We need an adapter that puts a three-pole moulded-case breaker onto 60 mm busbars, for the panel builders who are tired of drilling bars and bolting links. They work with flat copper bars at 60 mm centres, 12, 15, 20, 25 or 30 mm wide and 5 or 10 mm thick. One product has to suit them all, be changed over on site with a screwdriver at most, and have no loose bits to lose. It goes on and comes off dead bars. Pushing it on should take under 200 N. It then stays put, with no more than 1.5 mm of lift, even if a stiff cable shoves it up with 100 N. It unlocks with finger force, under 40 N, and comes off without a tool.

The breaker is 90 x 130 mm, with two M4 screws on a 30 x 111 mm diagonal. Its terminals are 30 mm apart and each takes a flat tongue 12 x 3 mm, 20 mm in front of the breaker's back and 14.5 mm past its top end face. Breaker and cables weigh about 5 kg, centred 50 mm in front of that back. Rating is 125 A at 600 V AC, insulation 800 V and 6 kV impulse to IEC 61439-1, and 65 kA at 480 V behind a breaker that lets through 18 kA peak. Keep the heat under 10 W at full load.

Cabinets are dry and clean but shallow: breaker's back no more than 30 mm in front of the bars, and only 40 mm from the bars' front face to the plate behind. Stay within 105 mm wide, 220 mm long and 0.7 kg, because people hold it in one hand. Fingers mustn't reach the bars past its top or bottom end. We expect 20,000 a year. It's a mid-priced product, so cost counts, but not ahead of a sound contact.

---

## What the bars and the breaker ask for

Heights below count from the plane on which the bars seat. "Behind" is towards the cabinet plate, "front" is towards the breaker.

- **Weight.** 5 kg hangs about 75 mm in front of the bars. If the top hook alone resists the tilt over the 120 mm to the lowest bar, it takes 50 × 75 / 120 = 31 N. With the contact force of about 56 N that makes 87 N. I size each hook for 120 N.
- **Fault.** At 18 kA peak and 30 mm between phases, the force is 2 × 10⁻⁷ × 18,000² / 0.03 = 2,160 N/m, or 2.2 N/mm of conductor.
- **Current.** 125 A in a 12 x 3 mm tongue is 3.5 A/mm². The breaker fixes that, so the rest of the path should be no worse on average.
- **Bars.** Width varies by 18 mm and thickness by 5 mm. These are separate problems and get separate mechanisms.

## Hanging from the top edges

Three hooks go over the bars from above, and the bars' top edges meet fixed stops. The top edge is then the datum for every bar width. Each phase has one hook and one contact, on a diagonal: seen from behind, lowest bar left, middle bar centre, top bar right. Three straight lanes 30 mm apart lead up to the breaker's terminals.

| Choice | Taken | Alternative, and why it loses |
|---|---|---|
| Bar thickness | A block in each hook, with two positions 5 mm apart | Let the contact travel cover both. At about 21 N/mm, 5 mm more adds 105 N per contact, and push-on force goes past 200 N |
| Bar width | A latch with five steps | One fixed step set for 30 mm bars. A 12 mm bar could then lift 18 mm, but the hooks overlap the bar by only 10.8 mm |
| Contact | Three copper leaves of 0.8 mm | One strip of 2.4 mm: 3³ / 3 = 9 times as stiff, and three times the bending stress for the same travel |
| Path to the breaker | Flat copper, 14 x 3 mm | Insulated cable. At 35 mm² it is about 11 mm across and wants a bend radius of some 45 mm, in a layer 25 mm deep |

## A contact that copper alone can't hold

Hard copper conducts well but relaxes when warm, so it should not supply the force. The three leaves carry current: 16.5 x 2.4 mm is 39.6 mm², or 3.2 A/mm², rising to 3.8 beside the two slots that let the crown twist flat onto the bar. A stainless hairpin inside them supplies the force.

The crown stands 1.3 mm proud. The bar rests against the block with 0.2 mm of play, so it presses the crown down 1.1 mm. I estimate 56 N on the bar, and 48 N after 0.4 mm of wear or creep. At 56 N the hairpin sees 56 × 23.3 / (16 × 0.8² / 6) = 765 MPa, which hard-rolled 301 stands.

## Two thicknesses without loose parts

The block's sole lies 5.2 mm behind the seat, or 10.2 mm when raised. A tooth on its back stands under a ledge in the hook. The tooth bears on 1.7 x 7 mm, so 120 N gives 10 MPa. The bar pushes at the front and the ledge holds at the back, which tips the tooth further under the ledge. The detent spring therefore carries none of the bar's load.

A screwdriver rocks the block 6 degrees. The tooth is 20.6 mm from the pivot and moves 20.6 × sin 6° = 2.2 mm, enough to clear its 1.7 mm. The block then slides 5 mm until its heel meets the ledge.

The pull goes into the hook's tower and not its nose. At the tower's root the two side walls are 2 mm thick and 10.9 mm long. Taken alone, they see about 21 MPa from 120 N acting 11.9 mm off their centre.

## Staying on, and letting go with one finger

The latch is a pawl in front of the middle bar. A spring swings it up until one tread touches the bar's front or, on 12 mm bars, until its toe stops; the next riser then stands below the bar's lower edge and overlaps it by 1.8 mm. Lift before it bites is 0.7 mm on 15 mm bars and 0.9 mm on 12 and 30 mm bars. A 100 N shove puts 100 / (4 × 1.8) = 14 MPa on the riser and draws the latch further in.

To release it, a slide moves up 14 mm. Its 20 degree wedge lifts the latch's tail and swings the steps down 13.5 degrees. A return spring beside the slide runs it back when the thumb lets go. A hump to park it would free both hands, but with the slide left parked nothing would lock the adapter, and a stiff cable could lift it off live bars. The price is that the thumb has to hold the slide up while the adapter comes off.

The return spring has 22 working coils of 0.5 mm wire, 5 mm across, which give 0.27 N/mm. It is 43 mm long when free, 31.2 mm in place and 17.2 mm with the slide up, so it pushes with 3 N at rest and 7 N at the end.

## Live copper past foreign bars

Where a conductor crosses a foreign bar, it runs under a roof 1.6 mm thick, set 3 mm in front of the bar plane. Its back lies 16.6 mm in front of the bar plane. Neighbouring conductors are 16 mm apart, with walls between them. Saddles hold the long runs sideways. Where they stand 30 mm apart, an inner one takes 2.2 × 30 = 66 N in a fault. The first takes more, as it also holds the 43 mm of copper below it.

At the top the copper turns through the front into the terminals. A hood covers these turns and keeps 14 mm between the tongues' front and its own face.

## End walls that take a push

The hand pushes on the end walls. They must bear the push-on force, up to 200 N, plus the 50 N of breaker and cables, which the hand also lifts on the way off. I estimate that a plain wall of 2.2 mm would bear 75 N on a free edge and 40 N on a lower corner; beyond that it would open the way to the bars.

Each end wall is therefore hollow and 8.2 mm thick, with 6 mm of that added outward. Around cells 3.6 mm deep it has (8.2³ − 3.6³) / (6 × 8.2) = 10 mm³ of section modulus per mm of width, against 2.2² / 6 = 0.8 mm³ for the plain wall. That is about 12 times as much, or some 500 N on a lower corner where 250 N is needed. The margin is for the wall's root in the tray, which the sum leaves out.

## Pieces and processes at 20,000 a year

| Piece | Count | Material | Process and what it asks |
|---|---|---|---|
| Housing | 1 | PA6-GF30 V0 | Injection moulding; 0.5° draft, the end walls' cells cored from the front |
| Base with hooks | 1 | PA6-GF30 V0 | Injection moulding; hook undersides cored through the contact windows |
| Terminal hood | 1 | PA6-GF30 V0 | Injection moulding; opens one way |
| Thickness block | 3 | PA6-GF30 V0 | Injection moulding; parted in its middle, one slide |
| Latch, release slide | 1 each | PA6-GF30 V0 | Injection moulding; latch parted in its middle |
| Contact, middle and inner leaf | 3 each | Copper ETP, hard | Stamped and formed; slots wider than the strip is thick |
| Backing spring, detent spring | 3 each | Stainless 301 | Stamped and formed wider than they sit |
| Conductors, three lengths | 1 each | Copper ETP, tinned | Cropped and bent; inner radius one thickness |
| Latch spring, return spring | 1 each | Stainless 304 | Coiled |

Bought parts are two M4 nuts to ISO 4032, four 3.5 x 13 mm tapping screws and two of 3.5 x 25 mm. The screws form their threads in the base, over two diameters deep.

## Putting it together

1. Weld the three leaves ultrasonically to each conductor, plate the pole, and set in the backing spring.
2. Press the detent springs into the blocks; push the blocks through the contact windows into the hooks.
3. Lay nuts, latch spring, release slide, return spring and latch in the housing.
4. Lay in the three poles, tongues through the front.
5. Lower the base over them and drive four screws from the front. It traps the nuts, latch, return spring and copper.
6. Fit the hood with two screws.

## Check against the brief

| Target | Verdict |
|---|---|
| Five widths, two thicknesses, no loose parts | Met: five steps, throats of 5.2 and 10.2 mm |
| Lift up to 1.5 mm | Met with the slide back: 0.7 to 0.9 mm on nominal bars |
| 100 N upward shove | To be tested; 14 MPa on the riser |
| Push-on under 200 N | To be tested; about 150 N dry, half that greased |
| Release under 40 N, no tool | To be tested; estimate 22 to 37 N, of which the slide's return spring takes 7 N |
| 5 kg of breaker and cables | To be tested; 87 N at the top hook, sized for 120 N |
| Breaker and terminal fit | Met: nuts at 30 x 111 mm, tongues 12 x 3 mm, 20 mm out and 14.5 mm past the end face |
| Breaker up to 30 mm in front of the bars | Met: 25 mm |
| 40 mm to the plate behind | Met: the end walls reach 31.5 mm |
| 105 x 220 mm | Met: 92 x 212 mm |
| 0.7 kg | Met: 0.58 kg |
| Heat under 10 W | To be tested; 7.5 W estimated, 9 W declared |
| 800 V, 6 kV | To be tested |
| 65 kA conditional | To be tested |
| Fingers past the ends | Gaps met on nominal sizes: with the bar's 0.2 mm of play, 8.7 mm is left over the end walls and 11.4 mm at their notch. That is 8 mm wide, so a 12 mm test finger sinks only 1.5 mm into it and lacks 1.8 mm, which is left for tolerances. Strength to be tested; some 500 N estimated on a lower corner, 250 N needed |
| Mid-priced | Not costed |

Weak spots, of which I accept the first two:

- The bare tongues are 18 mm apart. The larger North American feeder spacings need the breaker's own phase barriers.
- The sides are open where the bars pass.
- Above its middle cell each end wall is solid, 12 mm wide, 7 mm high and 8.2 mm thick. The moulding can sink or hold voids there. This stays open: before release the middle cell must be cored higher, or sample mouldings cut open there must prove sound.

Before the adapter goes into production, tests must show that a lower corner bears the measured push-on force plus 50 N, and that the slide always runs back and still takes under 40 N.

design.py (build123d, millimetres) builds the pieces and their assembly, and ends with product, the parts list, where each made piece names the folder of its shop programs. Its other words: bodies: what moves as one, the first standing still; joins: how the copies of a body hold; joints: a tree, each at 0 in the pose drawn; after: joints that move first; holds_by: the pair that keeps a setting, or hand, or load; flexible: thin and springy; stops: copies that meet at the end of a range; followers: pushed along until they touch; springs: their two ends; order: each copy with the way it comes from, and how far; show: about six seconds of the product at work; stands: false if it is held, hung or bolted down; mounted: what a wall, door or bench holds; part_of: the larger machine; limbs: a latch, tab or flap that bends as part of its piece; carries: the load of its use; yearly: how many are made in a year; spec: the ratings, loads, sizes and flows of such a product; turn: leaves its place by turning; tools: tool points with their payload. Part 1 of 2:

FILE: design.py
"""Three-pole breaker adapter for 60 mm busbars, 125 A, lying with its rear upward."""
from itertools import accumulate, pairwise
from math import copysign, cos, degrees, radians, sin, sqrt, tan

from build123d import *


# Heights count from the bar seat. A pair is a span; mouldings narrow from its first height to its second.
DRAFT, WALL, PLAY, EDGE_R = 0.5, 1.6, 0.2, 0.7

# 60 mm busbar system, flat copper bars to EN 13601
BAR_PITCH, BAR_WIDTHS, THIN_BAR, THICK_BAR = 60, (12, 15, 20, 25, 30), 5, 10
LANE_PITCH, MID_WALL_Y = 30, 8
POLES = [(i * LANE_PITCH, MID_WALL_Y + i * BAR_PITCH) for i in (-1, 0, 1)]
LANES, BAYS = [(x, 0) for x, y in POLES], [(0, y) for x, y in POLES]
GROOVE_X = LANE_PITCH / 2
GROOVES = [(-GROOVE_X, 0), (GROOVE_X, 0)]

# Base; within a bay, y counts from the face of its cross wall
BASE_W, BASE_Y, END_DECK_W = 87, (-94.4, 96.7), 85.4
BAYS_Y = (-83.6, 86.6)
RIM_Y = (BAYS_Y[0] - WALL, BAYS_Y[1] + WALL)
RIM_X = (42, BASE_W / 2)
RIM_DIP, DIP_Y = -2, (1, 13)
LANE_W, LANE_Z, STEP_W, STEP_Z = 20.4, -3, 23.8, -7.5
GROOVE_Z, SHALLOW_GROOVE_Z = -12, -8.5
BASE_Z, ROOF_Z, DECK_T = GROOVE_Z - WALL, LANE_Z - WALL, WALL
CHANNEL_W, FENCE_TOP = LANE_W - 2 * WALL, STEP_Z - WALL
CROSS_T, CROSS_H, CROSS_CHAMFER = 1.8, 12, 3
STOP_Y, STOP_W, STOP_H, STOP_TOE_Y = -1, 2, 4, -7
DECK_Y, WINDOW_Y, WINDOW_W = -25.4, -14.2, 16.6
BRIDGE_Y, CELL_Y, TRAY_Y = -12, -70.6, -76.4
FIN_X, FIN_Y, FIN_Z = 41.3, -9.2, -0.6
BOSS_D, REST_D = 8, 7.5
DIMPLE_Y, DIMPLE_D, DIMPLE_DEPTH = 50, 6, 0.4
RESTS = [(-LANE_PITCH, 37.2), (LANE_PITCH, 37.2), (0, -29), (LANE_PITCH, -29)]

# Foot
FOOT_W, FOOT_Y, FOOT_H, NOSE_Z, NOSE_R = 16.2, (-11.8, 12.3), 30, 15, 1.2
SOCKET_W, SOCKET_Y = 11.8, (-8.9, 9.7)
LEDGE_TOP = 24
LEDGE_Z, NOSE_IN_Y, CATCH_Y, JAMB_Y = 21.6, -9.7, 7.9, 1.2
OPENING_Y, NIB_X, RIB_W, RIB_Y = -7.6, 4.5, 1.5, -5.9
CORNER_X, CORNER_Y, FOOT_NOTCH_Y, FOOT_NOTCH_Z = -2.6, 6.3, (-4, 3.4), 27.5
ARROW_AT, ARROW_R, ARROW_H = (-4.1, 0.9), 2.2, 0.4

# Thickness block, set for 5 mm bars
BLOCK_X, BLOCK_W, BLOCK_Y, BLOCK_TOP = 2.1, 7, -4.5, 26.2
STROKE, SOLE_Z = THICK_BAR - THIN_BAR, THIN_BAR + PLAY
TOE_Y, TOE_TOP = -8.5, 12
TOE_Z, LEAD_ANGLE, LEAD_R = 5.7, 15, 1
HEEL_Y, HEEL_LUG, WEB_T, CAP_T = 9.6, 3, 2, 1.2
STEM_Y, STEM_T, STEM_GAP = 3.6, 2.4, 0.6
ROCK_Y, ROCK_Z, ROCK_FREE, ROCK_FULL = 8.8, 1, 6, 6.5

# Detent spring; a bend is (angle, inner radius)
CLIP_W, CLIP_T = 3, 0.4
CLIP_POCKET_Z, CLIP_POCKET_DEPTH, CLIP_BITE, CLIP_R = (20, 21), 3.4, 0.08, 1.6
CLIP_SEAT_W, CLIP_SEAT_Y, CLIP_SEAT_TOP = 4.2, -10.6, 26.6
CLIP_START = (BLOCK_Y + CLIP_POCKET_DEPTH - PLAY, CLIP_POCKET_Z[1] - CLIP_T / 2)
CLIP_FLATS = (CLIP_POCKET_DEPTH - PLAY - CLIP_R, 10.5, 9.5, 2.5)
CLIP_BENDS = ((90, CLIP_R), (-173, 2.1), (-55, CLIP_R))

# Housing
WIDTH, LENGTH, END_H, END_T, RETURN_T, SIDE_T = 92, 200, 31.5, 2.2, 2, 1.5
GUARD_T, GUARD_CELLS_X = 6, ((6.1, 17.8), (19.4, 31.1), (32.7, 44))  # the end walls are hollow and stand out past LENGTH
SIDE_Z, SIDE_DIP, SIDE_Y, SIDE_LUGS, SIDE_LUG_L = -2, -4, (-96, 81), (-55, 68.5), 4
RETURN_ROOT_Y, RETURN_ROOT_R = -95, 5  # the short returns leave room to lay in a 30 mm bar
END_RIBS_X, END_RIB_TOP = (20, 27, 34, 41), (12, 28)
FRONT_Z, FRONT_W, REBATE_Z, FLOOR_T = -25, 84, -22, 2
FLOOR_Z, SHELF_Z = FRONT_Z + FLOOR_T, REBATE_Z + FLOOR_T
NOTCH_W, NOTCH_DEPTH = 8, 2.7
SLOT_X, SLOT_TOP = (8.2, 11), 15
STRIP_W, STRIP_T, STRIP_TOP, RECESS_W, RECESS_DEPTH = 11, 2.9, 23, 9, 1.3
HORN_W, HORN_L, HORN_Z = 6, 12, -37
FENCE_X, FENCE_Y, BULKHEAD_Y = (8.5, 10.25), (-92, 94.8), -39.2
RAIL_X, RAIL_Y, RAIL_Z = (4, 5.5), (-8, 6), -22
HOLDS_Y, BEND_RIB_Y = (-41, -11, 19, 49), 78.2

# Seat of a 90 x 130 moulded-case breaker to IEC 60947-2, with holes at 30 x 111
BREAKER_Y, BREAKER_L, HOLE_PITCH = 74.5, 130, 111
NUTS = [(side * GROOVE_X, BREAKER_Y - BREAKER_L / 2 + side * HOLE_PITCH / 2) for side in (-1, 1)]
NUT_D, NUT_AF, NUT_H, NUT_HOLE = 4, 7, 3.2, 4.5  # ISO 4032 M4
NUT_TOP = FLOOR_Z + NUT_H + PLAY

# Screws
OPEN_SCREW, OPEN_BOSS_Z, COUNTERBORE_D = (38.4, -43.2), -1, 4.4
BLIND_SCREWS = [(-GROOVE_X, -89), (-GROOVE_X, -10.7), (GROOVE_X, 48)]
HOUSING_SCREWS = [OPEN_SCREW, *BLIND_SCREWS]  # each contact has a screw above it and one below
HOOD_SCREWS = [(x, 91.6) for x, y in GROOVES]
SCREW_D, HEAD_D, HEAD_H, POINT_L, SCREW_L, HOOD_SCREW_L = 3.5, 6.6, 2.9, 2.8, 13, 25
PILOT_D, CLEAR_D, SEAT_L = 2.9, 3.9, 12
WELL_D, WELL_Z, HOOD_WELL_Z = 7.4, -21.5, -28

# Conductors, with tongues for the breaker's box terminals
COPPER_W, COPPER_T, COPPER_R, LAP_Y = 14, 3, 3, -2.5
RISER_Y, TONGUE_HEIGHT, TONGUE_L, TONGUE_W, NECK_Z, FLOAT = 77, 20, 17, 12, -34, 0.5
TONGUE_Z = FRONT_Z - TONGUE_HEIGHT
COPPER_BENDS = ((-90, COPPER_R), (-90, COPPER_R))

# Hood, and the collars that it overlaps
CREEPAGE, HOOD_T, HOOD_END = 14, 1.8, 99.6
SHAFT_W, SHAFT_Y = COPPER_W + 2 * FLOAT, (RISER_Y - FLOAT, RISER_Y + COPPER_T + TONGUE_L)
COLLAR_W, COLLAR_Z = SHAFT_W + 2 * HOOD_T, TONGUE_Z + COPPER_R
CHAMBER_W, HOOD_Z = COLLAR_W + 2 * PLAY, TONGUE_Z - COPPER_T - CREEPAGE

# The contact, two more copper leaves and the backing spring lie one inside the other; each has a leg, loop, ramp, crown and tip
CONTACT_W, CONTACT_T, FINGER_SLOT_W, FINGER_SLOT_X = 16.5, 0.8, 1.4, 3.1
CROWN_Y, CROWN_Z, CROWN_R, RAMP, SLOT_START = -5, 1.3, 7, 24, 1.5
LOOP_R, TIP_SLOPE, TIP_L, FINGER_SLOT_L, COPPER_LEAVES = 6, 15, 3.6, 8, 3
BACKING_W, BACKING_T, BACKING_R, BACKING_RAMP, BACKING_TIP_L = 16, 0.8, 4, 28, 1.5
PIP_Y, PIP_D, PIP_H, LEAF_HOLE_Y, LEAF_HOLE_D = -6, 3, 0.45, 3.5, 2
LAP_T = COPPER_LEAVES * CONTACT_T
COPPER_Z = RAIL_Z + LAP_T
COPPER_TOP, COPPER_START = COPPER_Z + COPPER_T, (LAP_Y, COPPER_Z + COPPER_T / 2)
TIP_STOP_Z = CROWN_Z + CROWN_R * (1 / cos(radians(TIP_SLOPE)) - 1) - (STOP_Y + PLAY - CROWN_Y) * tan(radians(TIP_SLOPE))

# Latch, a pawl in the middle bay
LATCH_X, LATCH_W, LATCH_SLOT_W, LATCH_SLOT_Y = 16.6, 4, 5.4, (-48, -11.6)
LATCH_BOX_X, LATCH_BOX_Y = 21.2, (-52.2, -7.3)
LATCH_STEP, LATCH_PEAK_L, LATCH_BACK_Y, LATCH_LOW_Z = 1.8, 2, -39.7, -1.5
LATCH_SHAFT_Y, LIP_Z = (LATCH_BOX_Y[0] + WALL, LATCH_BOX_Y[1] - WALL), LATCH_LOW_Z - WALL
LATCH_TOE_Y, LATCH_CHIN_Z, LATCH_BELLY_Z, GUIDES_Y, BAR_GAP, STEP_LEAN = -10.5, -7.5, -20.5, (-43, -17), 0.5, 10
AXLE_D, AXLE_Y, TAIL_Y, TAIL_Z, TAIL_R, TAIL_BACK = 5, -66, -83, -20.6, 1.4, ((-75, -16.4), (-81, -17.9))
AXLE_Z = SHALLOW_GROOVE_Z - WALL - AXLE_D / 2
CHEEK_X, CHEEK_Y, FLARE, FLARE_H = (2.2, 4.6), (-75.5, -60.4), 20, 2
SPRING_Y, SPRING_FOOT, SPRING_TOP, SPRING_D, SPRING_WIRE, PEG_D, PEG_L = -34, -22.5, -4.5, 5, 0.5, 3.6, 4
STEP_SWINGS = [0, *accumulate(degrees(LATCH_STEP / (STOP_Y - width - BAR_GAP - AXLE_Y)) for width in BAR_WIDTHS)]
OPEN_SWING, LATCH_SWING = 13.5, 15

# Release slide, at the lower end, between two outgoing cables
SLIDE_Y, SLIDE_TRAVEL, SLIDE_T, RUNNER_X = (-102.4, -75), 14, 2, (5.8, 7.6)
THUMB_W, THUMB_T, THUMB_Z = 11.6, 3, -35
WEDGE_ANGLE, WEDGE_TOE = 20, 0.8

# Return spring, lying beside the slide
COIL_X, COIL_Y, COIL_Z = RUNNER_X[1] + FLOAT + SPRING_D / 2, (-92, -60.8), FLOOR_Z + FLOAT + SPRING_D / 2
COIL_TOP, COIL_RAIL_X = COIL_Z + SPRING_D / 2, COIL_X + SPRING_D / 2 + FLOAT


def span(size, centre=0):
    return centre - size / 2, centre + size / 2


def grown(limits, by):
    return limits[0] - by, limits[1] + by


def drafted(sketch, z, at, plane=Plane.XY, angle=DRAFT):
    """A sketch extruded from z[0] to z[1] with draft; it has its size at the height 'at'."""
    with BuildPart() as body:
        extrude(plane.offset(z[0]) * sketch, z[1] - z[0], dir=plane.z_dir)
        draft(body.faces() - body.faces().filter_by(plane), plane.offset(at), copysign(angle, z[1] - z[0]))
    return body.part


def pad(x, y, z, at=0, angle=DRAFT):
    """A rectangular pad, rib or pocket."""
    with BuildSketch() as plan, Locations((sum(x) / 2, sum(y) / 2)):
        Rectangle(abs(x[1] - x[0]), abs(y[1] - y[0]))
    return drafted(plan.sketch, z, at, angle=angle)


def post(d, z, round_off=0):
    """A round boss or cored hole."""
    with BuildSketch() as plan:
        Circle(d / 2)
    with BuildPart() as body:
        add(drafted(plan.sketch, z, z[0]))
        if round_off:
            fillet(body.edges().sort_by(Axis.Z)[-1], round_off)
    return body.part


def plate(profile, thickness):
    """A side profile, drafted both ways from a parting line in its middle."""
    return [drafted(profile, (0, x), 0, Plane.YZ) for x in span(thickness)]


def paired(solids, about=Plane.YZ):
    return solids + [solid.mirror(about) for solid in solids]


def strip(start, flats, bends, t, width, heading=180):
    """A bent strip, whose middle line begins at start (y, z)."""
    with BuildPart() as body:
        with BuildSketch(Plane.YZ):
            with BuildLine():
                flat = PolarLine(start, flats[0], heading)
                for (angle, radius), length in zip(bends, flats[1:]):
                    bend = JernArc(flat @ 1, flat % 1, radius + t / 2, angle)
                    flat = Line(bend @ 1, bend @ 1 + (bend % 1) * length)
            trace(line_width=t)
        extrude(amount=width / 2, both=True)
    return body.part


def foot_cores():
    """The contact's window and stop, the hook's throat, the detent spring's seat and the block's shaft, all open from below."""
    across, left = span(SOCKET_W), BLOCK_X - BLOCK_W / 2 - PLAY
    below, through = (BASE_Z, LEDGE_Z), (BASE_Z, LEDGE_TOP)
    return [pad(span(WINDOW_W), (WINDOW_Y, STOP_Y), (BASE_Z, NOSE_Z), LEDGE_TOP),
            pad(span(WINDOW_W), (WINDOW_Y, JAMB_Y), (BASE_Z, TIP_STOP_Z), LEDGE_TOP),
            pad(across, (NOSE_IN_Y, STOP_Y), below, LEDGE_TOP),
            pad(span(CLIP_SEAT_W, BLOCK_X), (CLIP_SEAT_Y, STOP_Y), (BASE_Z, CLIP_SEAT_TOP), LEDGE_TOP),
            pad(across, (JAMB_Y, SOCKET_Y[1]), below, LEDGE_TOP),
            pad((across[0], CORNER_X - WALL), (CORNER_Y + WALL, SOCKET_Y[1]), (BASE_Z, BLOCK_TOP), LEDGE_TOP),
            pad((left, NIB_X), (OPENING_Y, CATCH_Y), through, LEDGE_TOP),
            pad((left, across[1]), (OPENING_Y, STOP_Y), through, LEDGE_TOP),
            pad((left, across[1]), (JAMB_Y, CATCH_Y), through, LEDGE_TOP)]


def foot():
    """A hook foot before it is cored: socket, guide rib, nib and pointer."""
    upward = (LEDGE_TOP, FOOT_H)
    with BuildPart() as body:
        add(pad(span(FOOT_W), FOOT_Y, (BASE_Z, FOOT_H)))
        fillet(body.edges().group_by(Axis.Z)[-1].sort_by(Axis.Y)[0], NOSE_R)
        fillet(body.edges() - body.edges().filter_by(Axis.X) - body.edges().group_by(Axis.Z)[0], EDGE_R)
        add(pad(span(SOCKET_W), SOCKET_Y, upward[::-1], LEDGE_TOP), mode=Mode.SUBTRACT)
        fillet(body.edges().sort_by_distance((0, SOCKET_Y[1], FOOT_H))[0], NOSE_R)
        add(pad((-FOOT_W, 0), FOOT_NOTCH_Y, (FOOT_H, FOOT_NOTCH_Z), FOOT_H), mode=Mode.SUBTRACT)
        add(pad(span(RIB_W, BLOCK_X), (SOCKET_Y[0] - 1, RIB_Y), upward, LEDGE_TOP))
        add(pad((NIB_X, SOCKET_W / 2 + 1), (STOP_Y, JAMB_Y), upward, LEDGE_TOP))
        add(pad((-SOCKET_W / 2 - 1, CORNER_X), (CORNER_Y, SOCKET_Y[1] + 1), (LEDGE_TOP, FOOT_H - NOSE_R - PLAY), LEDGE_TOP))
        with BuildSketch(Plane.XY.offset(LEDGE_TOP)), Locations(ARROW_AT):
            RegularPolygon(ARROW_R, 3)
        extrude(amount=ARROW_H)
    return body.part


def latch_slot():
    """The latch's shaft and its shorter mouth."""
    return [Pos(LATCH_X, MID_WALL_Y) * pad(span(LATCH_SLOT_W), y, (BASE_Z, top)) for y, top in ((LATCH_SHAFT_Y, LIP_Z), (LATCH_SLOT_Y, 0))]


def make_base():
    lane, channel, skirt, full = span(LANE_W), span(CHANNEL_W), span(STEP_W - 2 * WALL), (BASE_Z, 0)
    near_y, far_y = POLES[0][1], POLES[2][1]
    with BuildPart() as cross_wall:
        add(pad(span(BASE_W), (0, CROSS_T), (BASE_Z, CROSS_H)))
        chamfer(cross_wall.edges().filter_by(Axis.Y).group_by(Axis.Z)[-1], CROSS_CHAMFER)
    with BuildPart() as bar_stop:
        add(pad(span(STOP_W), (STOP_TOE_Y, CROSS_T / 2), (LANE_Z, 0)))
        fillet(bar_stop.edges().group_by(Axis.Z)[-1].sort_by(Axis.Y)[0], NOSE_R)
        add(pad(span(STOP_W), (STOP_Y, CROSS_T / 2), (LANE_Z, STOP_H)))
    with BuildPart() as base:
        # Plate, rims and end decks
        add([pad(span(BASE_W), RIM_Y, (BASE_Z, GROOVE_Z)), *paired([pad(RIM_X, RIM_Y, full)])])
        with Locations(*BAYS[:2]):
            add(pad(span(WIDTH), DIP_Y, (0, RIM_DIP)), mode=Mode.SUBTRACT)
        end_decks = [(BASE_Y[0], BAYS_Y[0]), (BAYS_Y[1], BASE_Y[1])]
        add([pad(span(END_DECK_W), y, full) for y in end_decks])
        # Stepped lanes, cross walls and bar stops
        with Locations(*LANES):
            add([pad(lane, RIM_Y, (BASE_Z, LANE_Z)), pad(span(STEP_W), RIM_Y, (BASE_Z, STEP_Z))])
        add(paired([pad((LANE_PITCH, RIM_X[1]), RIM_Y, (BASE_Z, STEP_Z))]))
        with Locations(*BAYS):
            add(cross_wall.part)
        with Locations(*[(x, y) for x, _ in LANES for _, y in BAYS if (x, y) not in POLES]):
            add(bar_stop.part)
        # Contact decks and feet; the slits beside the outer decks have a bridge and a fin
        with Locations(*POLES):
            add([pad(lane, (DECK_Y, CROSS_T + WALL), full), foot()])
        add([pad((x, copysign(RIM_X[1], x)), (y + BRIDGE_Y, y + BRIDGE_Y + WALL), full) for x, y in POLES[::2]])
        add([pad((copysign(FIN_X, x), copysign(RIM_X[0] + PLAY, x)), (y + FIN_Y, y + WALL), (BASE_Z, FIN_Z)) for x, y in POLES[::2]])
        add(pad(span(LANE_W, LANE_PITCH), (far_y, RIM_Y[1]), full))
        # Tray and cells at the lower end
        add(pad((-RIM_X[1], -LANE_PITCH - LANE_W / 2 + PLAY), (RIM_Y[0], TRAY_Y), full))
        add(pad((LANE_W / 2 - LANE_PITCH - PLAY, STEP_W / 2 - LANE_PITCH), (RIM_Y[0], TRAY_Y), full))
        with Locations(*GROOVES):
            add([pad(span(GROOVE_X), (CELL_Y, CELL_Y + WALL), (BASE_Z, LANE_Z)), pad(span(WALL), (RIM_Y[0], CELL_Y + WALL), (BASE_Z, LANE_Z))])
        add(pad((0, LANE_PITCH), (CELL_Y, near_y + CROSS_T), (BASE_Z, SHALLOW_GROOVE_Z)))
        # Roof over the latch's neck
        add(pad((0, LANE_PITCH), (near_y + WALL, MID_WALL_Y + LATCH_SHAFT_Y[0]), (BASE_Z, LANE_Z)))
        # Dimple, bar rests, and the sleeves that keep the nuts in and take the screws' ends
        with Locations((0, DIMPLE_Y, LANE_Z - DIMPLE_DEPTH / 2)):
            Cone(DIMPLE_D / 4, DIMPLE_D / 2, DIMPLE_DEPTH, mode=Mode.SUBTRACT)
        with Locations(*RESTS):
            add(post(REST_D, (LANE_Z, 0), EDGE_R))
        with Locations(*NUTS):
            add(post(BOSS_D, (BASE_Z, NUT_TOP)))
            add(post(NUT_HOLE + PLAY, (NUT_TOP, BASE_Z)), mode=Mode.SUBTRACT)
        with Locations(NUTS[0]):
            add([post(BOSS_D, full, EDGE_R), pad(span(BOSS_D - 2 * WALL), (-BOSS_D / 2 - 1, 0), (BASE_Z, LANE_Z))])
            add(post(NUT_HOLE + PLAY, (NUT_TOP, -WALL)), mode=Mode.SUBTRACT)
        # A channel for each pole, and coring under the decks
        with Locations(*LANES):
            add([pad(channel, grown(RIM_Y, 1), (BASE_Z, ROOF_Z)), pad(skirt, grown(RIM_Y, 1), (BASE_Z, FENCE_TOP))], mode=Mode.SUBTRACT)
        add(paired([pad((LANE_PITCH, RIM_X[0]), BAYS_Y, (BASE_Z, FENCE_TOP))]), mode=Mode.SUBTRACT)
        add([pad(span(END_DECK_W - 2 * WALL), grown(y, -WALL), (BASE_Z, -DECK_T)) for y in end_decks], mode=Mode.SUBTRACT)
        add(pad(span(CHANNEL_W, LANE_PITCH), (far_y + FOOT_Y[1], RIM_Y[1] + 1), (BASE_Z, -DECK_T)), mode=Mode.SUBTRACT)
        add(pad((-RIM_X[0], -LANE_PITCH), (BAYS_Y[0], TRAY_Y - WALL), (BASE_Z, ROOF_Z)), mode=Mode.SUBTRACT)
        add(pad((0, LANE_PITCH), (CELL_Y + WALL, near_y), (BASE_Z, SHALLOW_GROOVE_Z - WALL)), mode=Mode.SUBTRACT)
        with Locations(*POLES):
            add([pad(channel, (DECK_Y + WALL, CROSS_T), (BASE_Z, -DECK_T)), *foot_cores()], mode=Mode.SUBTRACT)
        with Locations(*RESTS):
            add(post(REST_D - 2 * WALL, (ROOF_Z, -WALL)), mode=Mode.SUBTRACT)
        # Latch box, with a way for the latch's neck and a flare that leads the latch in
        with Locations(POLES[1]):
            add(pad((LANE_W / 2, LATCH_BOX_X), LATCH_BOX_Y, full))
            slot, beside = span(LATCH_SLOT_W, LATCH_X), (0, LATCH_X - LATCH_SLOT_W / 2 - WALL)
            add([pad(beside, (CROSS_T - BAR_PITCH, LATCH_SHAFT_Y[1]), (BASE_Z, ROOF_Z)),
                 pad(beside, (DECK_Y + WALL, LATCH_SHAFT_Y[1]), (BASE_Z, -DECK_T)),
                 pad(skirt, grown(LATCH_BOX_Y, 1), (BASE_Z, FENCE_TOP)),
                 pad(slot, (LATCH_SHAFT_Y[0], LATCH_SLOT_Y[1]), (0, LATCH_LOW_Z), BASE_Z),
                 pad(slot, (CROSS_T - BAR_PITCH, LATCH_SLOT_Y[0]), (BASE_Z, ROOF_Z)),
                 pad(slot, (AXLE_Y, LATCH_SLOT_Y[0]), (BASE_Z, SHALLOW_GROOVE_Z - WALL)),
                 pad(slot, (AXLE_Y, LATCH_SHAFT_Y[1]), (BASE_Z, BASE_Z + FLARE_H), BASE_Z + FLARE_H, FLARE)], mode=Mode.SUBTRACT)
        add(latch_slot(), mode=Mode.SUBTRACT)
        # Ribs that hold down the release slide, and each conductor along its run and at its bend
        with Locations((LATCH_X, 0)):
            add(paired([pad(RUNNER_X, (BAYS_Y[0], near_y - WALL), (FENCE_TOP, FLOOR_Z + SLIDE_T + PLAY), FENCE_TOP)]))
            add(pad(RUNNER_X, (BAYS_Y[0], near_y - WALL), (ROOF_Z, FENCE_TOP), FENCE_TOP))
            # One more keeps the return spring down
            add(pad(span(WALL, COIL_X), (BAYS_Y[0], near_y - WALL), (ROOF_Z, COIL_TOP + PLAY), ROOF_Z))
        with Locations(*[(x, y) for x, start in POLES for y in HOLDS_Y if y > start]):
            add(pad(span(COPPER_W), span(WALL), (ROOF_Z, COPPER_TOP), ROOF_Z))
        with Locations(*LANES):
            bend_r = COPPER_R + COPPER_T
            on_bend = COPPER_TOP - bend_r + sqrt((bend_r + PLAY) ** 2 - (BEND_RIB_Y - RISER_Y + COPPER_R) ** 2)
            add(pad(span(COPPER_W), (BEND_RIB_Y, BEND_RIB_Y + WALL), (ROOF_Z, on_bend), ROOF_Z))
        # Screw bosses and their holes
        with Locations(OPEN_SCREW):
            add([post(BOSS_D, (STEP_Z, OPEN_BOSS_Z)), post(BOSS_D, (STEP_Z, SHELF_Z))])
            add([post(PILOT_D, (SHELF_Z, OPEN_BOSS_Z)), post(COUNTERBORE_D, (OPEN_BOSS_Z, RIM_DIP))], mode=Mode.SUBTRACT)
        with Locations(*BLIND_SCREWS):
            add([post(BOSS_D, full, EDGE_R), post(BOSS_D, (BASE_Z, SHELF_Z))])
            add(post(PILOT_D, (SHELF_Z, -WALL)), mode=Mode.SUBTRACT)
        with Locations(*HOOD_SCREWS):
            add(post(BOSS_D, (-DECK_T, BASE_Z)))
            add(post(PILOT_D, (BASE_Z, -DECK_T)), mode=Mode.SUBTRACT)
    return base.part


def end_wall_cuts():
    """The two slots of an end wall, and the cells that are cored into it from the front."""
    outside, skin = LENGTH / 2 + END_T, LENGTH / 2 + GUARD_T - END_T
    return [*paired([pad(SLOT_X, (LENGTH / 2 - STRIP_T, outside), (FRONT_Z, SLOT_TOP))]),
            pad(span(RECESS_W), (LENGTH / 2 - RECESS_DEPTH, skin), (FRONT_Z, STRIP_TOP - 1), SIDE_DIP),
            *paired([pad(x, (LENGTH / 2 + PLAY, skin), (FRONT_Z, END_H - END_T), SIDE_DIP) for x in GUARD_CELLS_X])]


def floor_openings():
    """Ways for the tongues, the release slide's slot and the screw holes"""
    floor, thumb_way = (FRONT_Z, FLOOR_Z), (SLIDE_Y[0], SLIDE_Y[0] + THUMB_T + SLIDE_TRAVEL)
    return [*[pad(span(SHAFT_W, x), SHAFT_Y, (COLLAR_Z, FLOOR_Z), FLOOR_Z) for x, y in LANES],
            Pos(LATCH_X, MID_WALL_Y) * pad(span(THUMB_W + 2 * PLAY), thumb_way, floor, FLOOR_Z),
            *[Pos(at) * post(CLEAR_D, (WELL_Z, SHELF_Z)) for at in HOUSING_SCREWS],
            *[Pos(at) * post(CLEAR_D + PLAY, (FRONT_Z, BASE_Z)) for at in HOOD_SCREWS],
            *[Pos(at) * post(NUT_HOLE, floor) for at in NUTS]]


def make_housing():
    end, inside_y = LENGTH / 2, span(LENGTH - 2 * END_T)
    horn_x, horn_y = (FRONT_W / 2 - HORN_W, FRONT_W / 2), (-end, HORN_L - end)
    with BuildSketch() as nut_pocket:
        RegularPolygon((NUT_AF + PLAY) / 2, 6, major_radius=False, rotation=30)
    with BuildSketch(Plane.YZ) as side_opening:
        near, far = grown(SIDE_Y, (END_H - SIDE_Z) * tan(radians(DRAFT)))
        Polygon((near, END_H), (RETURN_ROOT_Y, SIDE_Z), (SIDE_Y[1], SIDE_Z), (far, END_H), align=None)
        fillet(side_opening.vertices().sort_by_distance((RETURN_ROOT_Y, SIDE_Z))[0], RETURN_ROOT_R)
    with BuildPart() as end_rib:
        add(pad(span(RIB_W), (1 - end, RETURN_ROOT_Y), (FLOOR_Z, END_RIB_TOP[1])))
        slope = Vector(0, END_RIB_TOP[1] - END_RIB_TOP[0], RETURN_ROOT_Y + end - 1)
        split(bisect_by=Plane((0, RETURN_ROOT_Y, END_RIB_TOP[0]), z_dir=slope), keep=Keep.BOTTOM)
    with BuildPart() as housing:
        # Tray with tall ends, a rebated front and two horns
        add([pad(span(WIDTH), span(LENGTH + 2 * GUARD_T), (SIDE_DIP, z), SIDE_DIP) for z in (END_H, REBATE_Z)])
        add([pad(span(FRONT_W), span(LENGTH), (REBATE_Z, FRONT_Z), SIDE_DIP), *paired([pad(horn_x, horn_y, (FRONT_Z, HORN_Z), SIDE_DIP)])])
        add([pad(span(WIDTH - 2 * RETURN_T), inside_y, (END_H, SHELF_Z), SIDE_DIP),
             pad(span(WIDTH - 2 * SIDE_T), (RIM_Y[0], SIDE_Y[1]), (END_H, SHELF_Z), SIDE_DIP),
             pad(span(FRONT_W - 2 * END_T), inside_y, (SHELF_Z, FLOOR_Z), SIDE_DIP),
             *paired([pad((horn_x[0] + WALL, horn_x[1] - END_T), (END_T - end, FENCE_Y[0]), (FLOOR_Z, HORN_Z + END_T), SIDE_DIP)])], mode=Mode.SUBTRACT)
        # Low sides with dips and lugs
        extrude(side_opening.sketch, WIDTH, both=True, mode=Mode.SUBTRACT)
        with Locations(*BAYS[:2]):
            add(pad(span(2 * WIDTH), DIP_Y, (SIDE_Z, SIDE_DIP)), mode=Mode.SUBTRACT)
        add(paired([pad((WIDTH / 2 - SIDE_T, WIDTH / 2), span(SIDE_LUG_L, y), (SIDE_Z, 0), SIDE_DIP) for y in SIDE_LUGS]))
        # Offset strip and edge notch in each end wall
        add(paired([pad(span(STRIP_W), (end - STRIP_T, end - 1), (FLOOR_Z, STRIP_TOP), SIDE_DIP)], Plane.XZ))
        add(pad(span(NOTCH_W), span(2 * LENGTH), (END_H, END_H - NOTCH_DEPTH), END_H), mode=Mode.SUBTRACT)
        # Ribs inside the lower end wall, whose returns are short
        add(paired([Pos(x, 0) * end_rib.part for x in END_RIBS_X]))
        # Fences that reach up into the base's channels, rails under the contacts and saddles for the conductors
        with Locations(*LANES):
            add(paired([pad(FENCE_X, FENCE_Y, (FLOOR_Z, FENCE_TOP), FLOOR_Z)]))
        with Locations(*POLES):
            add(pad(span(2 * FENCE_X[1]), span(WALL, BULKHEAD_Y), (FLOOR_Z, FENCE_TOP), FLOOR_Z))
            add(paired([pad(RAIL_X, RAIL_Y, (FLOOR_Z, RAIL_Z), FLOOR_Z)]))
        with Locations(*[(x, y) for x, start in POLES for y in HOLDS_Y if y > start + RAIL_Y[1] + TONGUE_L]):
            add(pad(span(sum(FENCE_X)), span(WALL), (FLOOR_Z, COPPER_TOP), FLOOR_Z))
            add(pad(span(COPPER_W + PLAY), span(2 * WALL), (COPPER_TOP, COPPER_Z), COPPER_Z), mode=Mode.SUBTRACT)
        # The fences give way to the release slide and the latch box; two cheeks carry the latch's axle
        add(pad((0, LANE_PITCH), (FENCE_Y[0] - 1, POLES[0][1] + CROSS_T), (0, FLOOR_Z), FLOOR_Z), mode=Mode.SUBTRACT)
        with Locations((LATCH_X, MID_WALL_Y)):
            add(pad((0, GROOVE_X), grown(LATCH_BOX_Y, 1), (0, BASE_Z), BASE_Z), mode=Mode.SUBTRACT)
            add(paired([pad(CHEEK_X, CHEEK_Y, (FLOOR_Z, AXLE_Z + AXLE_D / 2 - PLAY), FLOOR_Z)]))
            add(pad(span(2 * RUNNER_X[0]), span(AXLE_D + PLAY, AXLE_Y), (0, AXLE_Z - AXLE_D / 2 - PLAY), AXLE_Z), mode=Mode.SUBTRACT)
            # A rail beside the return spring, and a stop at its upper end
            add([pad((COIL_RAIL_X, COIL_RAIL_X + WALL), (COIL_Y[0] - SLIDE_T, COIL_Y[1] + WALL / 2), (FLOOR_Z, COIL_TOP), FLOOR_Z),
                 pad((COIL_X - SPRING_D / 2, COIL_RAIL_X + WALL / 2), (COIL_Y[1], COIL_Y[1] + WALL), (FLOOR_Z, COIL_TOP), FLOOR_Z)])
        with Locations((LATCH_X, MID_WALL_Y + SPRING_Y)):
            add(pad(span(SEAT_L, GROOVE_X - LATCH_X), span(SPRING_D + WALL), (FLOOR_Z, SPRING_FOOT), FLOOR_Z))
            add(post(PEG_D, (SPRING_FOOT, FLOOR_Z + PEG_L), EDGE_R))
        # Collars that screen the risers and stop the breaker
        with Locations(*LANES):
            add(pad(span(COLLAR_W), (BREAKER_Y, SHAFT_Y[1] - PLAY), (FRONT_Z, COLLAR_Z), FRONT_Z))
        # Seats for screws and nuts
        seat = span(SEAT_L)
        with Locations(OPEN_SCREW):
            add(pad(span(BOSS_D), seat, (0, SHELF_Z), SHELF_Z), mode=Mode.SUBTRACT)
            add(pad((seat[0], FLOOR_T), seat, (FLOOR_Z, SHELF_Z), SHELF_Z))
            add(pad((-WELL_D / 2, WELL_D / 2 + 1), span(WELL_D), (FRONT_Z, WELL_Z), WELL_Z), mode=Mode.SUBTRACT)
        with Locations(*BLIND_SCREWS):
            add(pad(seat, seat, (FLOOR_Z, SHELF_Z), SHELF_Z))
            add(post(WELL_D, (FRONT_Z, WELL_Z)), mode=Mode.SUBTRACT)
        with Locations(*HOOD_SCREWS):
            add(post(WELL_D, (FLOOR_Z, BASE_Z)))
        with Locations(*NUTS):
            add(pad(seat, seat, (FLOOR_Z, NUT_TOP), NUT_TOP))
            add(drafted(nut_pocket.sketch, (NUT_TOP, FLOOR_Z), FLOOR_Z), mode=Mode.SUBTRACT)
        add([*paired(end_wall_cuts(), Plane.XZ), *floor_openings()], mode=Mode.SUBTRACT)
    return housing.part


def hood_chambers():
    """A room for each collar, with a doorway that the collar fills and a notch for the tongue."""
    rooms = [span(CHAMBER_W), *[(side * (LANE_PITCH - CHAMBER_W / 2), side * (WIDTH / 2 - HOOD_T)) for side in (-1, 1)]]
    doorways = ((CHAMBER_W, COLLAR_Z - PLAY), (TONGUE_W + 2 * FLOAT + 2 * PLAY, TONGUE_Z - COPPER_T - FLOAT))
    return [*[pad(x, grown((BREAKER_Y, HOOD_END), -HOOD_T), (FRONT_Z, HOOD_Z + HOOD_T), FRONT_Z) for x in rooms],
            *[pad(span(width, x), span(4 * HOOD_T, BREAKER_Y), (FRONT_Z, z), FRONT_Z) for x, y in LANES for width, z in doorways]]


def make_hood():
    """Shuts each riser in up to the breaker's end face and backs it with a rib"""
    roof, inside_y = HOOD_Z + HOOD_T, grown((BREAKER_Y, HOOD_END), -HOOD_T)
    with BuildPart() as hood:
        add(pad(span(WIDTH), (BREAKER_Y, HOOD_END), (FRONT_Z, HOOD_Z), FRONT_Z))
        fillet(hood.edges().group_by(Axis.Z)[0], EDGE_R)
        add(hood_chambers(), mode=Mode.SUBTRACT)
        with Locations(*LANES):
            add(pad(span(WALL), (RISER_Y + COPPER_T + FLOAT, inside_y[1] + 1), (roof, FRONT_Z), roof))
        with Locations(*GROOVES):
            add(pad(span(LANE_PITCH - CHAMBER_W - 2 * HOOD_T), grown(inside_y, -FLOAT), (HOOD_Z, HOOD_WELL_Z), FRONT_Z), mode=Mode.SUBTRACT)
        with Locations(*HOOD_SCREWS):
            add(post(CLEAR_D, (HOOD_WELL_Z, FRONT_Z)), mode=Mode.SUBTRACT)
    return hood.part


def make_block():
    """Two steps in its back take the foot's ledge: the upper for 5 mm bars, the lower for 10 mm."""
    side, leg = BLOCK_W / 2, JAMB_Y + PLAY
    heel, tooth, cap = LEDGE_Z - STROKE, LEDGE_TOP + PLAY - STROKE, BLOCK_TOP - CAP_T
    lead = (TOE_Y + (TOE_Z - SOLE_Z) / tan(radians(LEAD_ANGLE)), SOLE_Z)
    with BuildSketch() as profile:
        Polygon((leg, 0), (HEEL_Y, 0), (HEEL_Y, heel), (CATCH_Y, heel), (CATCH_Y, tooth), (HEEL_Y, tooth),
                (HEEL_Y, LEDGE_Z), (CATCH_Y, LEDGE_Z), (CATCH_Y, BLOCK_TOP), (BLOCK_Y, BLOCK_TOP),
                (BLOCK_Y, TOE_TOP), (TOE_Y, TOE_Z + WALL), (TOE_Y, TOE_Z), lead, (leg, SOLE_Z), align=None)
        # The sole is flat to beyond the contact's crown, and then leads the bar in
        fillet(profile.vertices().sort_by_distance(lead)[:2], LEAD_R)
        # A stem stops the block on the conductor when it is pushed down
        with Locations((STEM_Y, COPPER_TOP + STEM_GAP)):
            SlotOverall(WEB_T - COPPER_TOP, STEM_T, rotation=90, align=(Align.MIN, Align.CENTER))
    with BuildSketch() as nib_groove:
        ahead = STOP_Y - 2 * PLAY
        Polygon((ahead, ROCK_Z), (leg, ROCK_Z), (leg + BLOCK_TOP * tan(radians(ROCK_FULL)), BLOCK_TOP + ROCK_Z), (ahead, BLOCK_TOP + ROCK_Z), align=None)
    # At the foot's pointer a screwdriver enters the coring under the cap, and levers the block forward and up
    with BuildSketch() as coring:
        low, waist, neck, back = SOLE_Z + WEB_T, CLIP_POCKET_Z[0] - 2 * WALL, BLOCK_Y + CLIP_POCKET_DEPTH + CAP_T, CATCH_Y - WALL
        Polygon((BLOCK_Y + WALL, low), (leg + WEB_T, low), (leg + WEB_T, HEEL_LUG), (back, HEEL_LUG),
                (back, cap), (neck, cap), (neck, waist), (BLOCK_Y + WALL, waist), align=None)
    with BuildSketch() as lug, Locations((leg, 0)):
        Rectangle(HEEL_Y - leg, HEEL_LUG, align=Align.MIN)
    with BuildPart() as block:
        add([*plate(profile.sketch, BLOCK_W), drafted(lug.sketch, (0, -side - HEEL_LUG), 0, Plane.YZ)])
        add(drafted(nib_groove.sketch, (side, NIB_X - BLOCK_X - PLAY), 0, Plane.YZ), mode=Mode.SUBTRACT)
        add(paired([drafted(coring.sketch, (side, WEB_T / 2), side, Plane.YZ)]), mode=Mode.SUBTRACT)
        add(block_grooves(), mode=Mode.SUBTRACT)
    return block.part


def block_grooves():
    """In the block's front: room for the detent spring's loop and bend, the ribbed pocket that grips its tab, and a groove for the foot's rib."""
    grooves, free, grip, top = [], span(CLIP_W + 2 * PLAY), span(CLIP_W - 2 * CLIP_BITE), CLIP_POCKET_Z[1]
    for x, z, depth in ((free, (0, TOE_TOP + 1), 0), (free, (top - CLIP_T - CLIP_R, top), CLIP_R),
                        (grip, (top - CLIP_T + CLIP_BITE, top), CLIP_POCKET_DEPTH),
                        *[((edge, edge / 3), CLIP_POCKET_Z, CLIP_POCKET_DEPTH) for edge in grip],
                        (span(RIB_W + 2 * PLAY), (top + CAP_T, FOOT_H), WALL)):
        with BuildSketch() as section, Locations((sum(z) / 2, sum(x) / 2)):
            Rectangle(z[1] - z[0], abs(x[1] - x[0]))
        grooves.append(drafted(section.sketch, (FOOT_Y[0], BLOCK_Y + depth), BLOCK_Y + depth, Plane.ZX))
    return grooves


def make_detent_spring():
    """A hairpin, pressed into the block, whose knee bears in the foot's nose and keeps a step on the ledge. Its end leads it in."""
    return strip(CLIP_START, CLIP_FLATS, CLIP_BENDS, CLIP_T, CLIP_W)


def swung(y, z, angle):
    """Where a point of the latch goes as its nose swings down."""
    axle = Vector(AXLE_Y, AXLE_Z)
    return axle + (Vector(y, z) - axle).rotate(Axis.Z, -angle)


def make_latch():
    """One step rises behind the free edge of each bar width; the bar's push draws it further in."""
    edges, seat = [STOP_Y - width - BAR_GAP for width in BAR_WIDTHS], SPRING_D / 2 + FLOAT
    corners = [swung(y, PLAY, -angle) for y, angle in zip(edges, STEP_SWINGS[1:])]
    stairs = [corner - Vector(0, drop).rotate(Axis.Z, angle + STEP_LEAN) for corner, angle in zip(corners, STEP_SWINGS) for drop in (LATCH_STEP, 0)]
    peak, low_end, neck_top = swung(edges[-1] - LATCH_PEAK_L, PLAY, -STEP_SWINGS[-1]), LATCH_SLOT_Y[0] + FLOAT, AXLE_Z + AXLE_D / 2 - PLAY
    with BuildSketch() as profile:
        Polygon((LATCH_TOE_Y, LATCH_CHIN_Z), (LATCH_TOE_Y, LIP_Z), (stairs[0].X, LIP_Z), *stairs[1:], peak,
                (LATCH_BACK_Y, peak.Y - LATCH_STEP), (LATCH_BACK_Y, LATCH_LOW_Z), (low_end, LATCH_LOW_Z), (low_end, ROOF_Z - FLOAT),
                (LATCH_BOX_Y[0], ROOF_Z - FLOAT), (CROSS_T + FLOAT - BAR_PITCH, neck_top), (AXLE_Y, neck_top), *TAIL_BACK,
                (TAIL_Y - 1, TAIL_Z), (AXLE_Y + AXLE_D, LATCH_BELLY_Z), align=None)
        with Locations((TAIL_Y, TAIL_Z)):
            Circle(TAIL_R)
        with Locations((SPRING_Y, SPRING_TOP)):
            Polygon((-seat, 0), (-seat - FLOAT, FLOOR_Z), (seat - FLOOR_Z * tan(radians(LATCH_SWING)), FLOOR_Z), (seat, 0), align=None, mode=Mode.SUBTRACT)
    with BuildSketch() as guide, Locations((0, LATCH_CHIN_Z)):
        Rectangle(WALL, LATCH_LOW_Z - LATCH_CHIN_Z, align=(Align.CENTER, Align.MIN))
    with BuildSketch() as axle, Locations((AXLE_Y, AXLE_Z)):
        Circle(AXLE_D / 2)
    with BuildPart() as latch:
        add([*plate(profile.sketch, LATCH_W), *plate(axle.sketch, 2 * CHEEK_X[1])])
        with Locations(*[(0, y) for y in GUIDES_Y]):
            add(plate(guide.sketch, LATCH_SLOT_W - 2 * PLAY))
        with Locations((0, SPRING_Y)):
            add(post(PEG_D, (0, SPRING_TOP - PEG_L)))
    return latch.part


def make_release_slide():
    """Pushed upward, its wedge lifts the latch's tail; the return spring bears on a lug at its side and runs it back"""
    tail, flat = swung(TAIL_Y, TAIL_Z, OPEN_SWING), (FLOOR_Z, FLOOR_Z + SLIDE_T)
    top_y, top_z = tail.X - SLIDE_TRAVEL + PLAY, tail.Y - TAIL_R
    toe_y = top_y + (top_z - FLOOR_Z - WEDGE_TOE) / tan(radians(WEDGE_ANGLE))
    lug_y = (COIL_Y[0] - SLIDE_T, COIL_Y[0])
    with BuildPart() as slide:
        add(pad(span(LATCH_W), (SLIDE_Y[0], toe_y), (FLOOR_Z, BASE_Z), FLOOR_Z))
        with BuildSketch(Plane.YZ):
            Polygon((SLIDE_Y[0], top_z), (top_y, top_z),
                    (toe_y, FLOOR_Z + WEDGE_TOE), (toe_y, 0), (SLIDE_Y[0], 0), align=None)
        extrude(amount=LATCH_W, both=True, mode=Mode.SUBTRACT)
        add(pad(span(2 * RUNNER_X[1]), (SLIDE_Y[0], CHEEK_Y[0] - SLIDE_TRAVEL - FLOAT), flat, FLOOR_Z))
        add(paired([pad((CHEEK_X[1] + PLAY, RUNNER_X[1]), SLIDE_Y, flat, FLOOR_Z)]))
        add([pad((RUNNER_X[0], COIL_X), lug_y, flat, FLOOR_Z), pad(span(SPRING_D, COIL_X), lug_y, (FLOOR_Z, COIL_TOP), FLOOR_Z)])
        add(pad(span(THUMB_W), (SLIDE_Y[0], SLIDE_Y[0] + THUMB_T), (FLOOR_Z, THUMB_Z), FLOOR_Z))
        fillet(slide.edges().group_by(Axis.Z)[0], EDGE_R)
    return slide.part


def make_coil_spring(length):
    with BuildPart() as spring:
        with BuildSketch():
            Circle(SPRING_D / 2)
            Circle(SPRING_D / 2 - SPRING_WIRE, mode=Mode.SUBTRACT)
        extrude(amount=length)
    return spring.part


def hairpin(t, inset, loop_r, crown_r, ramp, leg_end, tip):
    """Start, flats, bends and thickness of a strip that lies so far inside the contact's leg and crown."""
    floor, top, slope = RAIL_Z + inset, CROWN_Z - inset, radians(ramp)
    ramp_l = (top - crown_r * (1 - cos(slope)) - floor - loop_r * (1 + cos(slope))) / sin(slope)
    loop_y = CROWN_Y - (crown_r - loop_r) * sin(slope) - ramp_l * cos(slope)
    return (leg_end, floor + t / 2), (leg_end - loop_y, ramp_l, tip), ((ramp - 180, loop_r - t), (-ramp - TIP_SLOPE, crown_r - t)), t


# The leaves are free of each other round the loop, so that they bend easily
LEAF_PATHS = [hairpin(CONTACT_T, i * CONTACT_T, LOOP_R - i * (CONTACT_T - PLAY / 2), CROWN_R - i * CONTACT_T, RAMP, RAIL_Y[1], TIP_L)
              for i in range(COPPER_LEAVES)]
BACKING_PATH = hairpin(BACKING_T, LAP_T, BACKING_R, BACKING_R, BACKING_RAMP, LAP_Y - PLAY, BACKING_TIP_L)


def make_leaf(layer):
    """The contact, or a leaf that takes its share of the current at the crown, where the backing spring presses the silvered leaves together."""
    on_ramp = Plane(Pos(0, CROWN_Y, CROWN_Z - CROWN_R) * Rot(RAMP, 0, 0)).offset(CROWN_R)
    with BuildPart() as leaf:
        add(strip(*LEAF_PATHS[layer], CONTACT_W))
        # Two slots in the ramp let the crown twist flat onto the bar
        with BuildSketch(on_ramp), Locations(*[(x, -SLOT_START - FINGER_SLOT_L / 2) for x in span(2 * FINGER_SLOT_X)]):
            SlotOverall(FINGER_SLOT_L, FINGER_SLOT_W, rotation=90)
        extrude(amount=-LAP_T, mode=Mode.SUBTRACT)
        # A pilot hole lines the leaves up for welding
        with Locations((0, LEAF_HOLE_Y, COPPER_Z)):
            Hole(LEAF_HOLE_D / 2, LAP_T)
    return leaf.part


def make_inner_leaf():
    """A half-sheared pip on its leg locates the backing spring"""
    with BuildPart() as leaf:
        add(make_leaf(COPPER_LEAVES - 1))
        with Locations((0, PIP_Y, COPPER_Z + PIP_H / 2)):
            Cylinder(PIP_D / 2, PIP_H)
            with Locations((0, 0, -CONTACT_T)):
                Cylinder(PIP_D / 2, PIP_H, mode=Mode.SUBTRACT)
    return leaf.part


def make_backing_spring():
    """Sits on the pip and nests in the crown. It gives the contact its force, and off the bar holds its tip on the foot"""
    with BuildPart() as spring:
        add(strip(*BACKING_PATH, BACKING_W))
        with Locations((0, PIP_Y, COPPER_Z)):
            Hole((PIP_D + PLAY) / 2, BACKING_T)
    return spring.part


def conductor_flats(pole):
    """Run, riser and tongue."""
    return RISER_Y - COPPER_R - POLES[pole][1] - LAP_Y, COPPER_Z - TONGUE_Z - 2 * COPPER_R, TONGUE_L - COPPER_R


def make_conductor(pole):
    """Runs from its contact's leg to the top end and out through the front, where it narrows to the tongue"""
    neck, edge = TONGUE_W / 2, COPPER_W / 2
    with BuildPart() as conductor:
        add(strip(COPPER_START, conductor_flats(pole), COPPER_BENDS, COPPER_T, COPPER_W, heading=0))
        with BuildSketch(Plane.XZ):
            Polygon((edge, NECK_Z), (neck, NECK_Z + neck - edge), (neck, HOOD_Z), (edge, HOOD_Z), align=None)
            mirror(about=Plane.YZ)
        extrude(amount=LENGTH, both=True, mode=Mode.SUBTRACT)
    return conductor.part


def make_screw(length):
    with BuildPart() as screw:
        Cylinder(HEAD_D / 2, HEAD_H, align=(Align.CENTER, Align.CENTER, Align.MIN))
        fillet(screw.edges().sort_by(Axis.Z)[-1], HEAD_H / 2)
        Cylinder(SCREW_D / 2, length, align=(Align.CENTER, Align.CENTER, Align.MAX))
        chamfer(screw.edges().sort_by(Axis.Z)[0], POINT_L / 2, POINT_L, reference=screw.faces().sort_by(Axis.Z)[0])
        with BuildSketch(Plane.XY.offset(HEAD_H)), PolarLocations(0, 2, angular_range=180):
            Rectangle(SCREW_D, SCREW_D / 4)
        extrude(amount=-HEAD_H / 2, mode=Mode.SUBTRACT)
    return screw.part


def make_nut():
    with BuildPart() as nut:
        with BuildSketch():
            RegularPolygon(NUT_AF / 2, 6, major_radius=False)
            Circle(NUT_D / 2, mode=Mode.SUBTRACT)
        extrude(amount=NUT_H)
    return nut.part


def point(x=0, y=0, z=0):
    """A point of the product, from its height over the bar seat."""
    return x, y, z - HOOD_Z

if __name__ == "__main__":
    block, detent_spring, contact, backing_spring = make_block(), make_detent_spring(), make_leaf(0), make_backing_spring()
    middle_leaf, inner_leaf = make_leaf(1), make_inner_leaf()
    nut, housing_screw, hood_screw = make_nut(), make_screw(SCREW_L), make_screw(HOOD_SCREW_L)
    assembly = Compound(children=[
        Location(point()) * make_housing(),  # Housing-1
        Location(point()) * make_base(),  # Base-1
        Location(point()) * make_hood(),  # Terminal hood-1
        *[Location(point(x + BLOCK_X, y)) * block for x, y in POLES],  # Thickness block
        *[Location(point(x + BLOCK_X, y)) * detent_spring for x, y in POLES],  # Detent spring
        *[Location(point(x, y)) * contact for x, y in POLES],  # Contact
        *[Location(point(x, y)) * middle_leaf for x, y in POLES],  # Middle leaf
        *[Location(point(x, y)) * inner_leaf for x, y in POLES],  # Inner leaf
        *[Location(point(x, y)) * backing_spring for x, y in POLES],  # Backing spring
        Location(point(*POLES[0])) * make_conductor(0),  # Long conductor-1
        Location(point(*POLES[1])) * make_conductor(1),  # Middle conductor-1
        Location(point(*POLES[2])) * make_conductor(2),  # Short conductor-1
        Location(point(LATCH_X, MID_WALL_Y)) * make_latch(),  # Latch-1
        Location(point(LATCH_X, MID_WALL_Y + SPRING_Y, SPRING_FOOT)) * make_coil_spring(SPRING_TOP - SPRING_FOOT),  # Latch spring-1
        Location(point(LATCH_X + COIL_X, MID_WALL_Y + COIL_Y[0], COIL_Z), (-90, 0, 0)) * make_coil_spring(COIL_Y[1] - COIL_Y[0]),  # Return spring-1
        Location(point(LATCH_X, MID_WALL_Y)) * make_release_slide(),  # Release slide-1
        *[Location(point(x, y, FLOOR_Z), (0, 0, 30)) * nut for x, y in NUTS],  # Breaker nut
        *[Location(point(x, y, WELL_Z), (180, 0, 0)) * housing_screw for x, y in HOUSING_SCREWS],  # Housing screw
        *[Location(point(x, y, HOOD_WELL_Z), (180, 0, 0)) * hood_screw for x, y in HOOD_SCREWS],  # Hood screw
    ])

POLYAMIDE = "PA6-GF30 V0"
COPPER = "copper ETP"
SPRING_STRIP, SPRING_STEEL = "stainless spring steel 301", "stainless steel 304"
GREY, BLACK = "#c4c6c0 plastic", "#26262c plastic"
CONDUCTORS = ["Long conductor", "Middle conductor", "Short conductor"]
NUMBERED = list(enumerate(POLES, 1))
UP, DOWN, ACROSS, ALONG = [0, 0, 1], [0, 0, -1], [1, 0, 0], [0, 1, 0]
LEAVES = ["Contact", "Middle leaf", "Inner leaf"]
LAYERS = dict(zip(("contact", "middle", "inner", "backing"), zip([*LEAVES, "Backing spring"], [*LEAF_PATHS, BACKING_PATH])))
CLIP_SWING = 10
HOOK_LOAD = 120


def each(joint, value):
    return {joint.format(n): value for n, _ in NUMBERED}


def root(layer):
    """The far end (y, z) of a layer's loop."""
    (y, z), flats, ((_, radius), _), t = LAYERS[layer][1]
    return y - flats[0] - radius - t / 2, z + radius + t / 2


def pressed(n, share=1):
    """The angles by which a bar presses the layers of one contact down."""
    return {f"{layer}{n}": round(share * degrees((CROWN_Z - PLAY) / (CROWN_Y - root(layer)[0])), 1) for layer in LAYERS}


def limbs(n, x, y):
    """The legs that bend in one pole. The contact's layers bend together and all round their loops"""
    hairpin_y, swing = (NOSE_IN_Y + BLOCK_Y) / 2, pressed(n)
    return [*[{"name": f"{layer}{n}", "of": f"{piece}-{n}", "box": [[-CONTACT_W, BULKHEAD_Y, root(layer)[1]], [CONTACT_W, JAMB_Y, STOP_H]],
               "at": point(x, y + root(layer)[0], root(layer)[1]), "axis": [-1, 0, 0], "range": [0, swing[f"{layer}{n}"]],
               "after": dict(list(swing.items())[i:])} for i, (layer, (piece, _)) in enumerate(LAYERS.items(), 1)],
            {"name": f"detent{n}", "of": f"Detent spring-{n}", "box": [[-CLIP_W, FOOT_Y[0], 0], [CLIP_W, hairpin_y, LEDGE_TOP]],
             "at": point(x + BLOCK_X, y + hairpin_y, TOE_Z), "axis": [-1, 0, 0], "range": [0, CLIP_SWING]}]


product = {
    "name": "Three-pole 60 mm busbar adapter",
    "yearly": 20000,
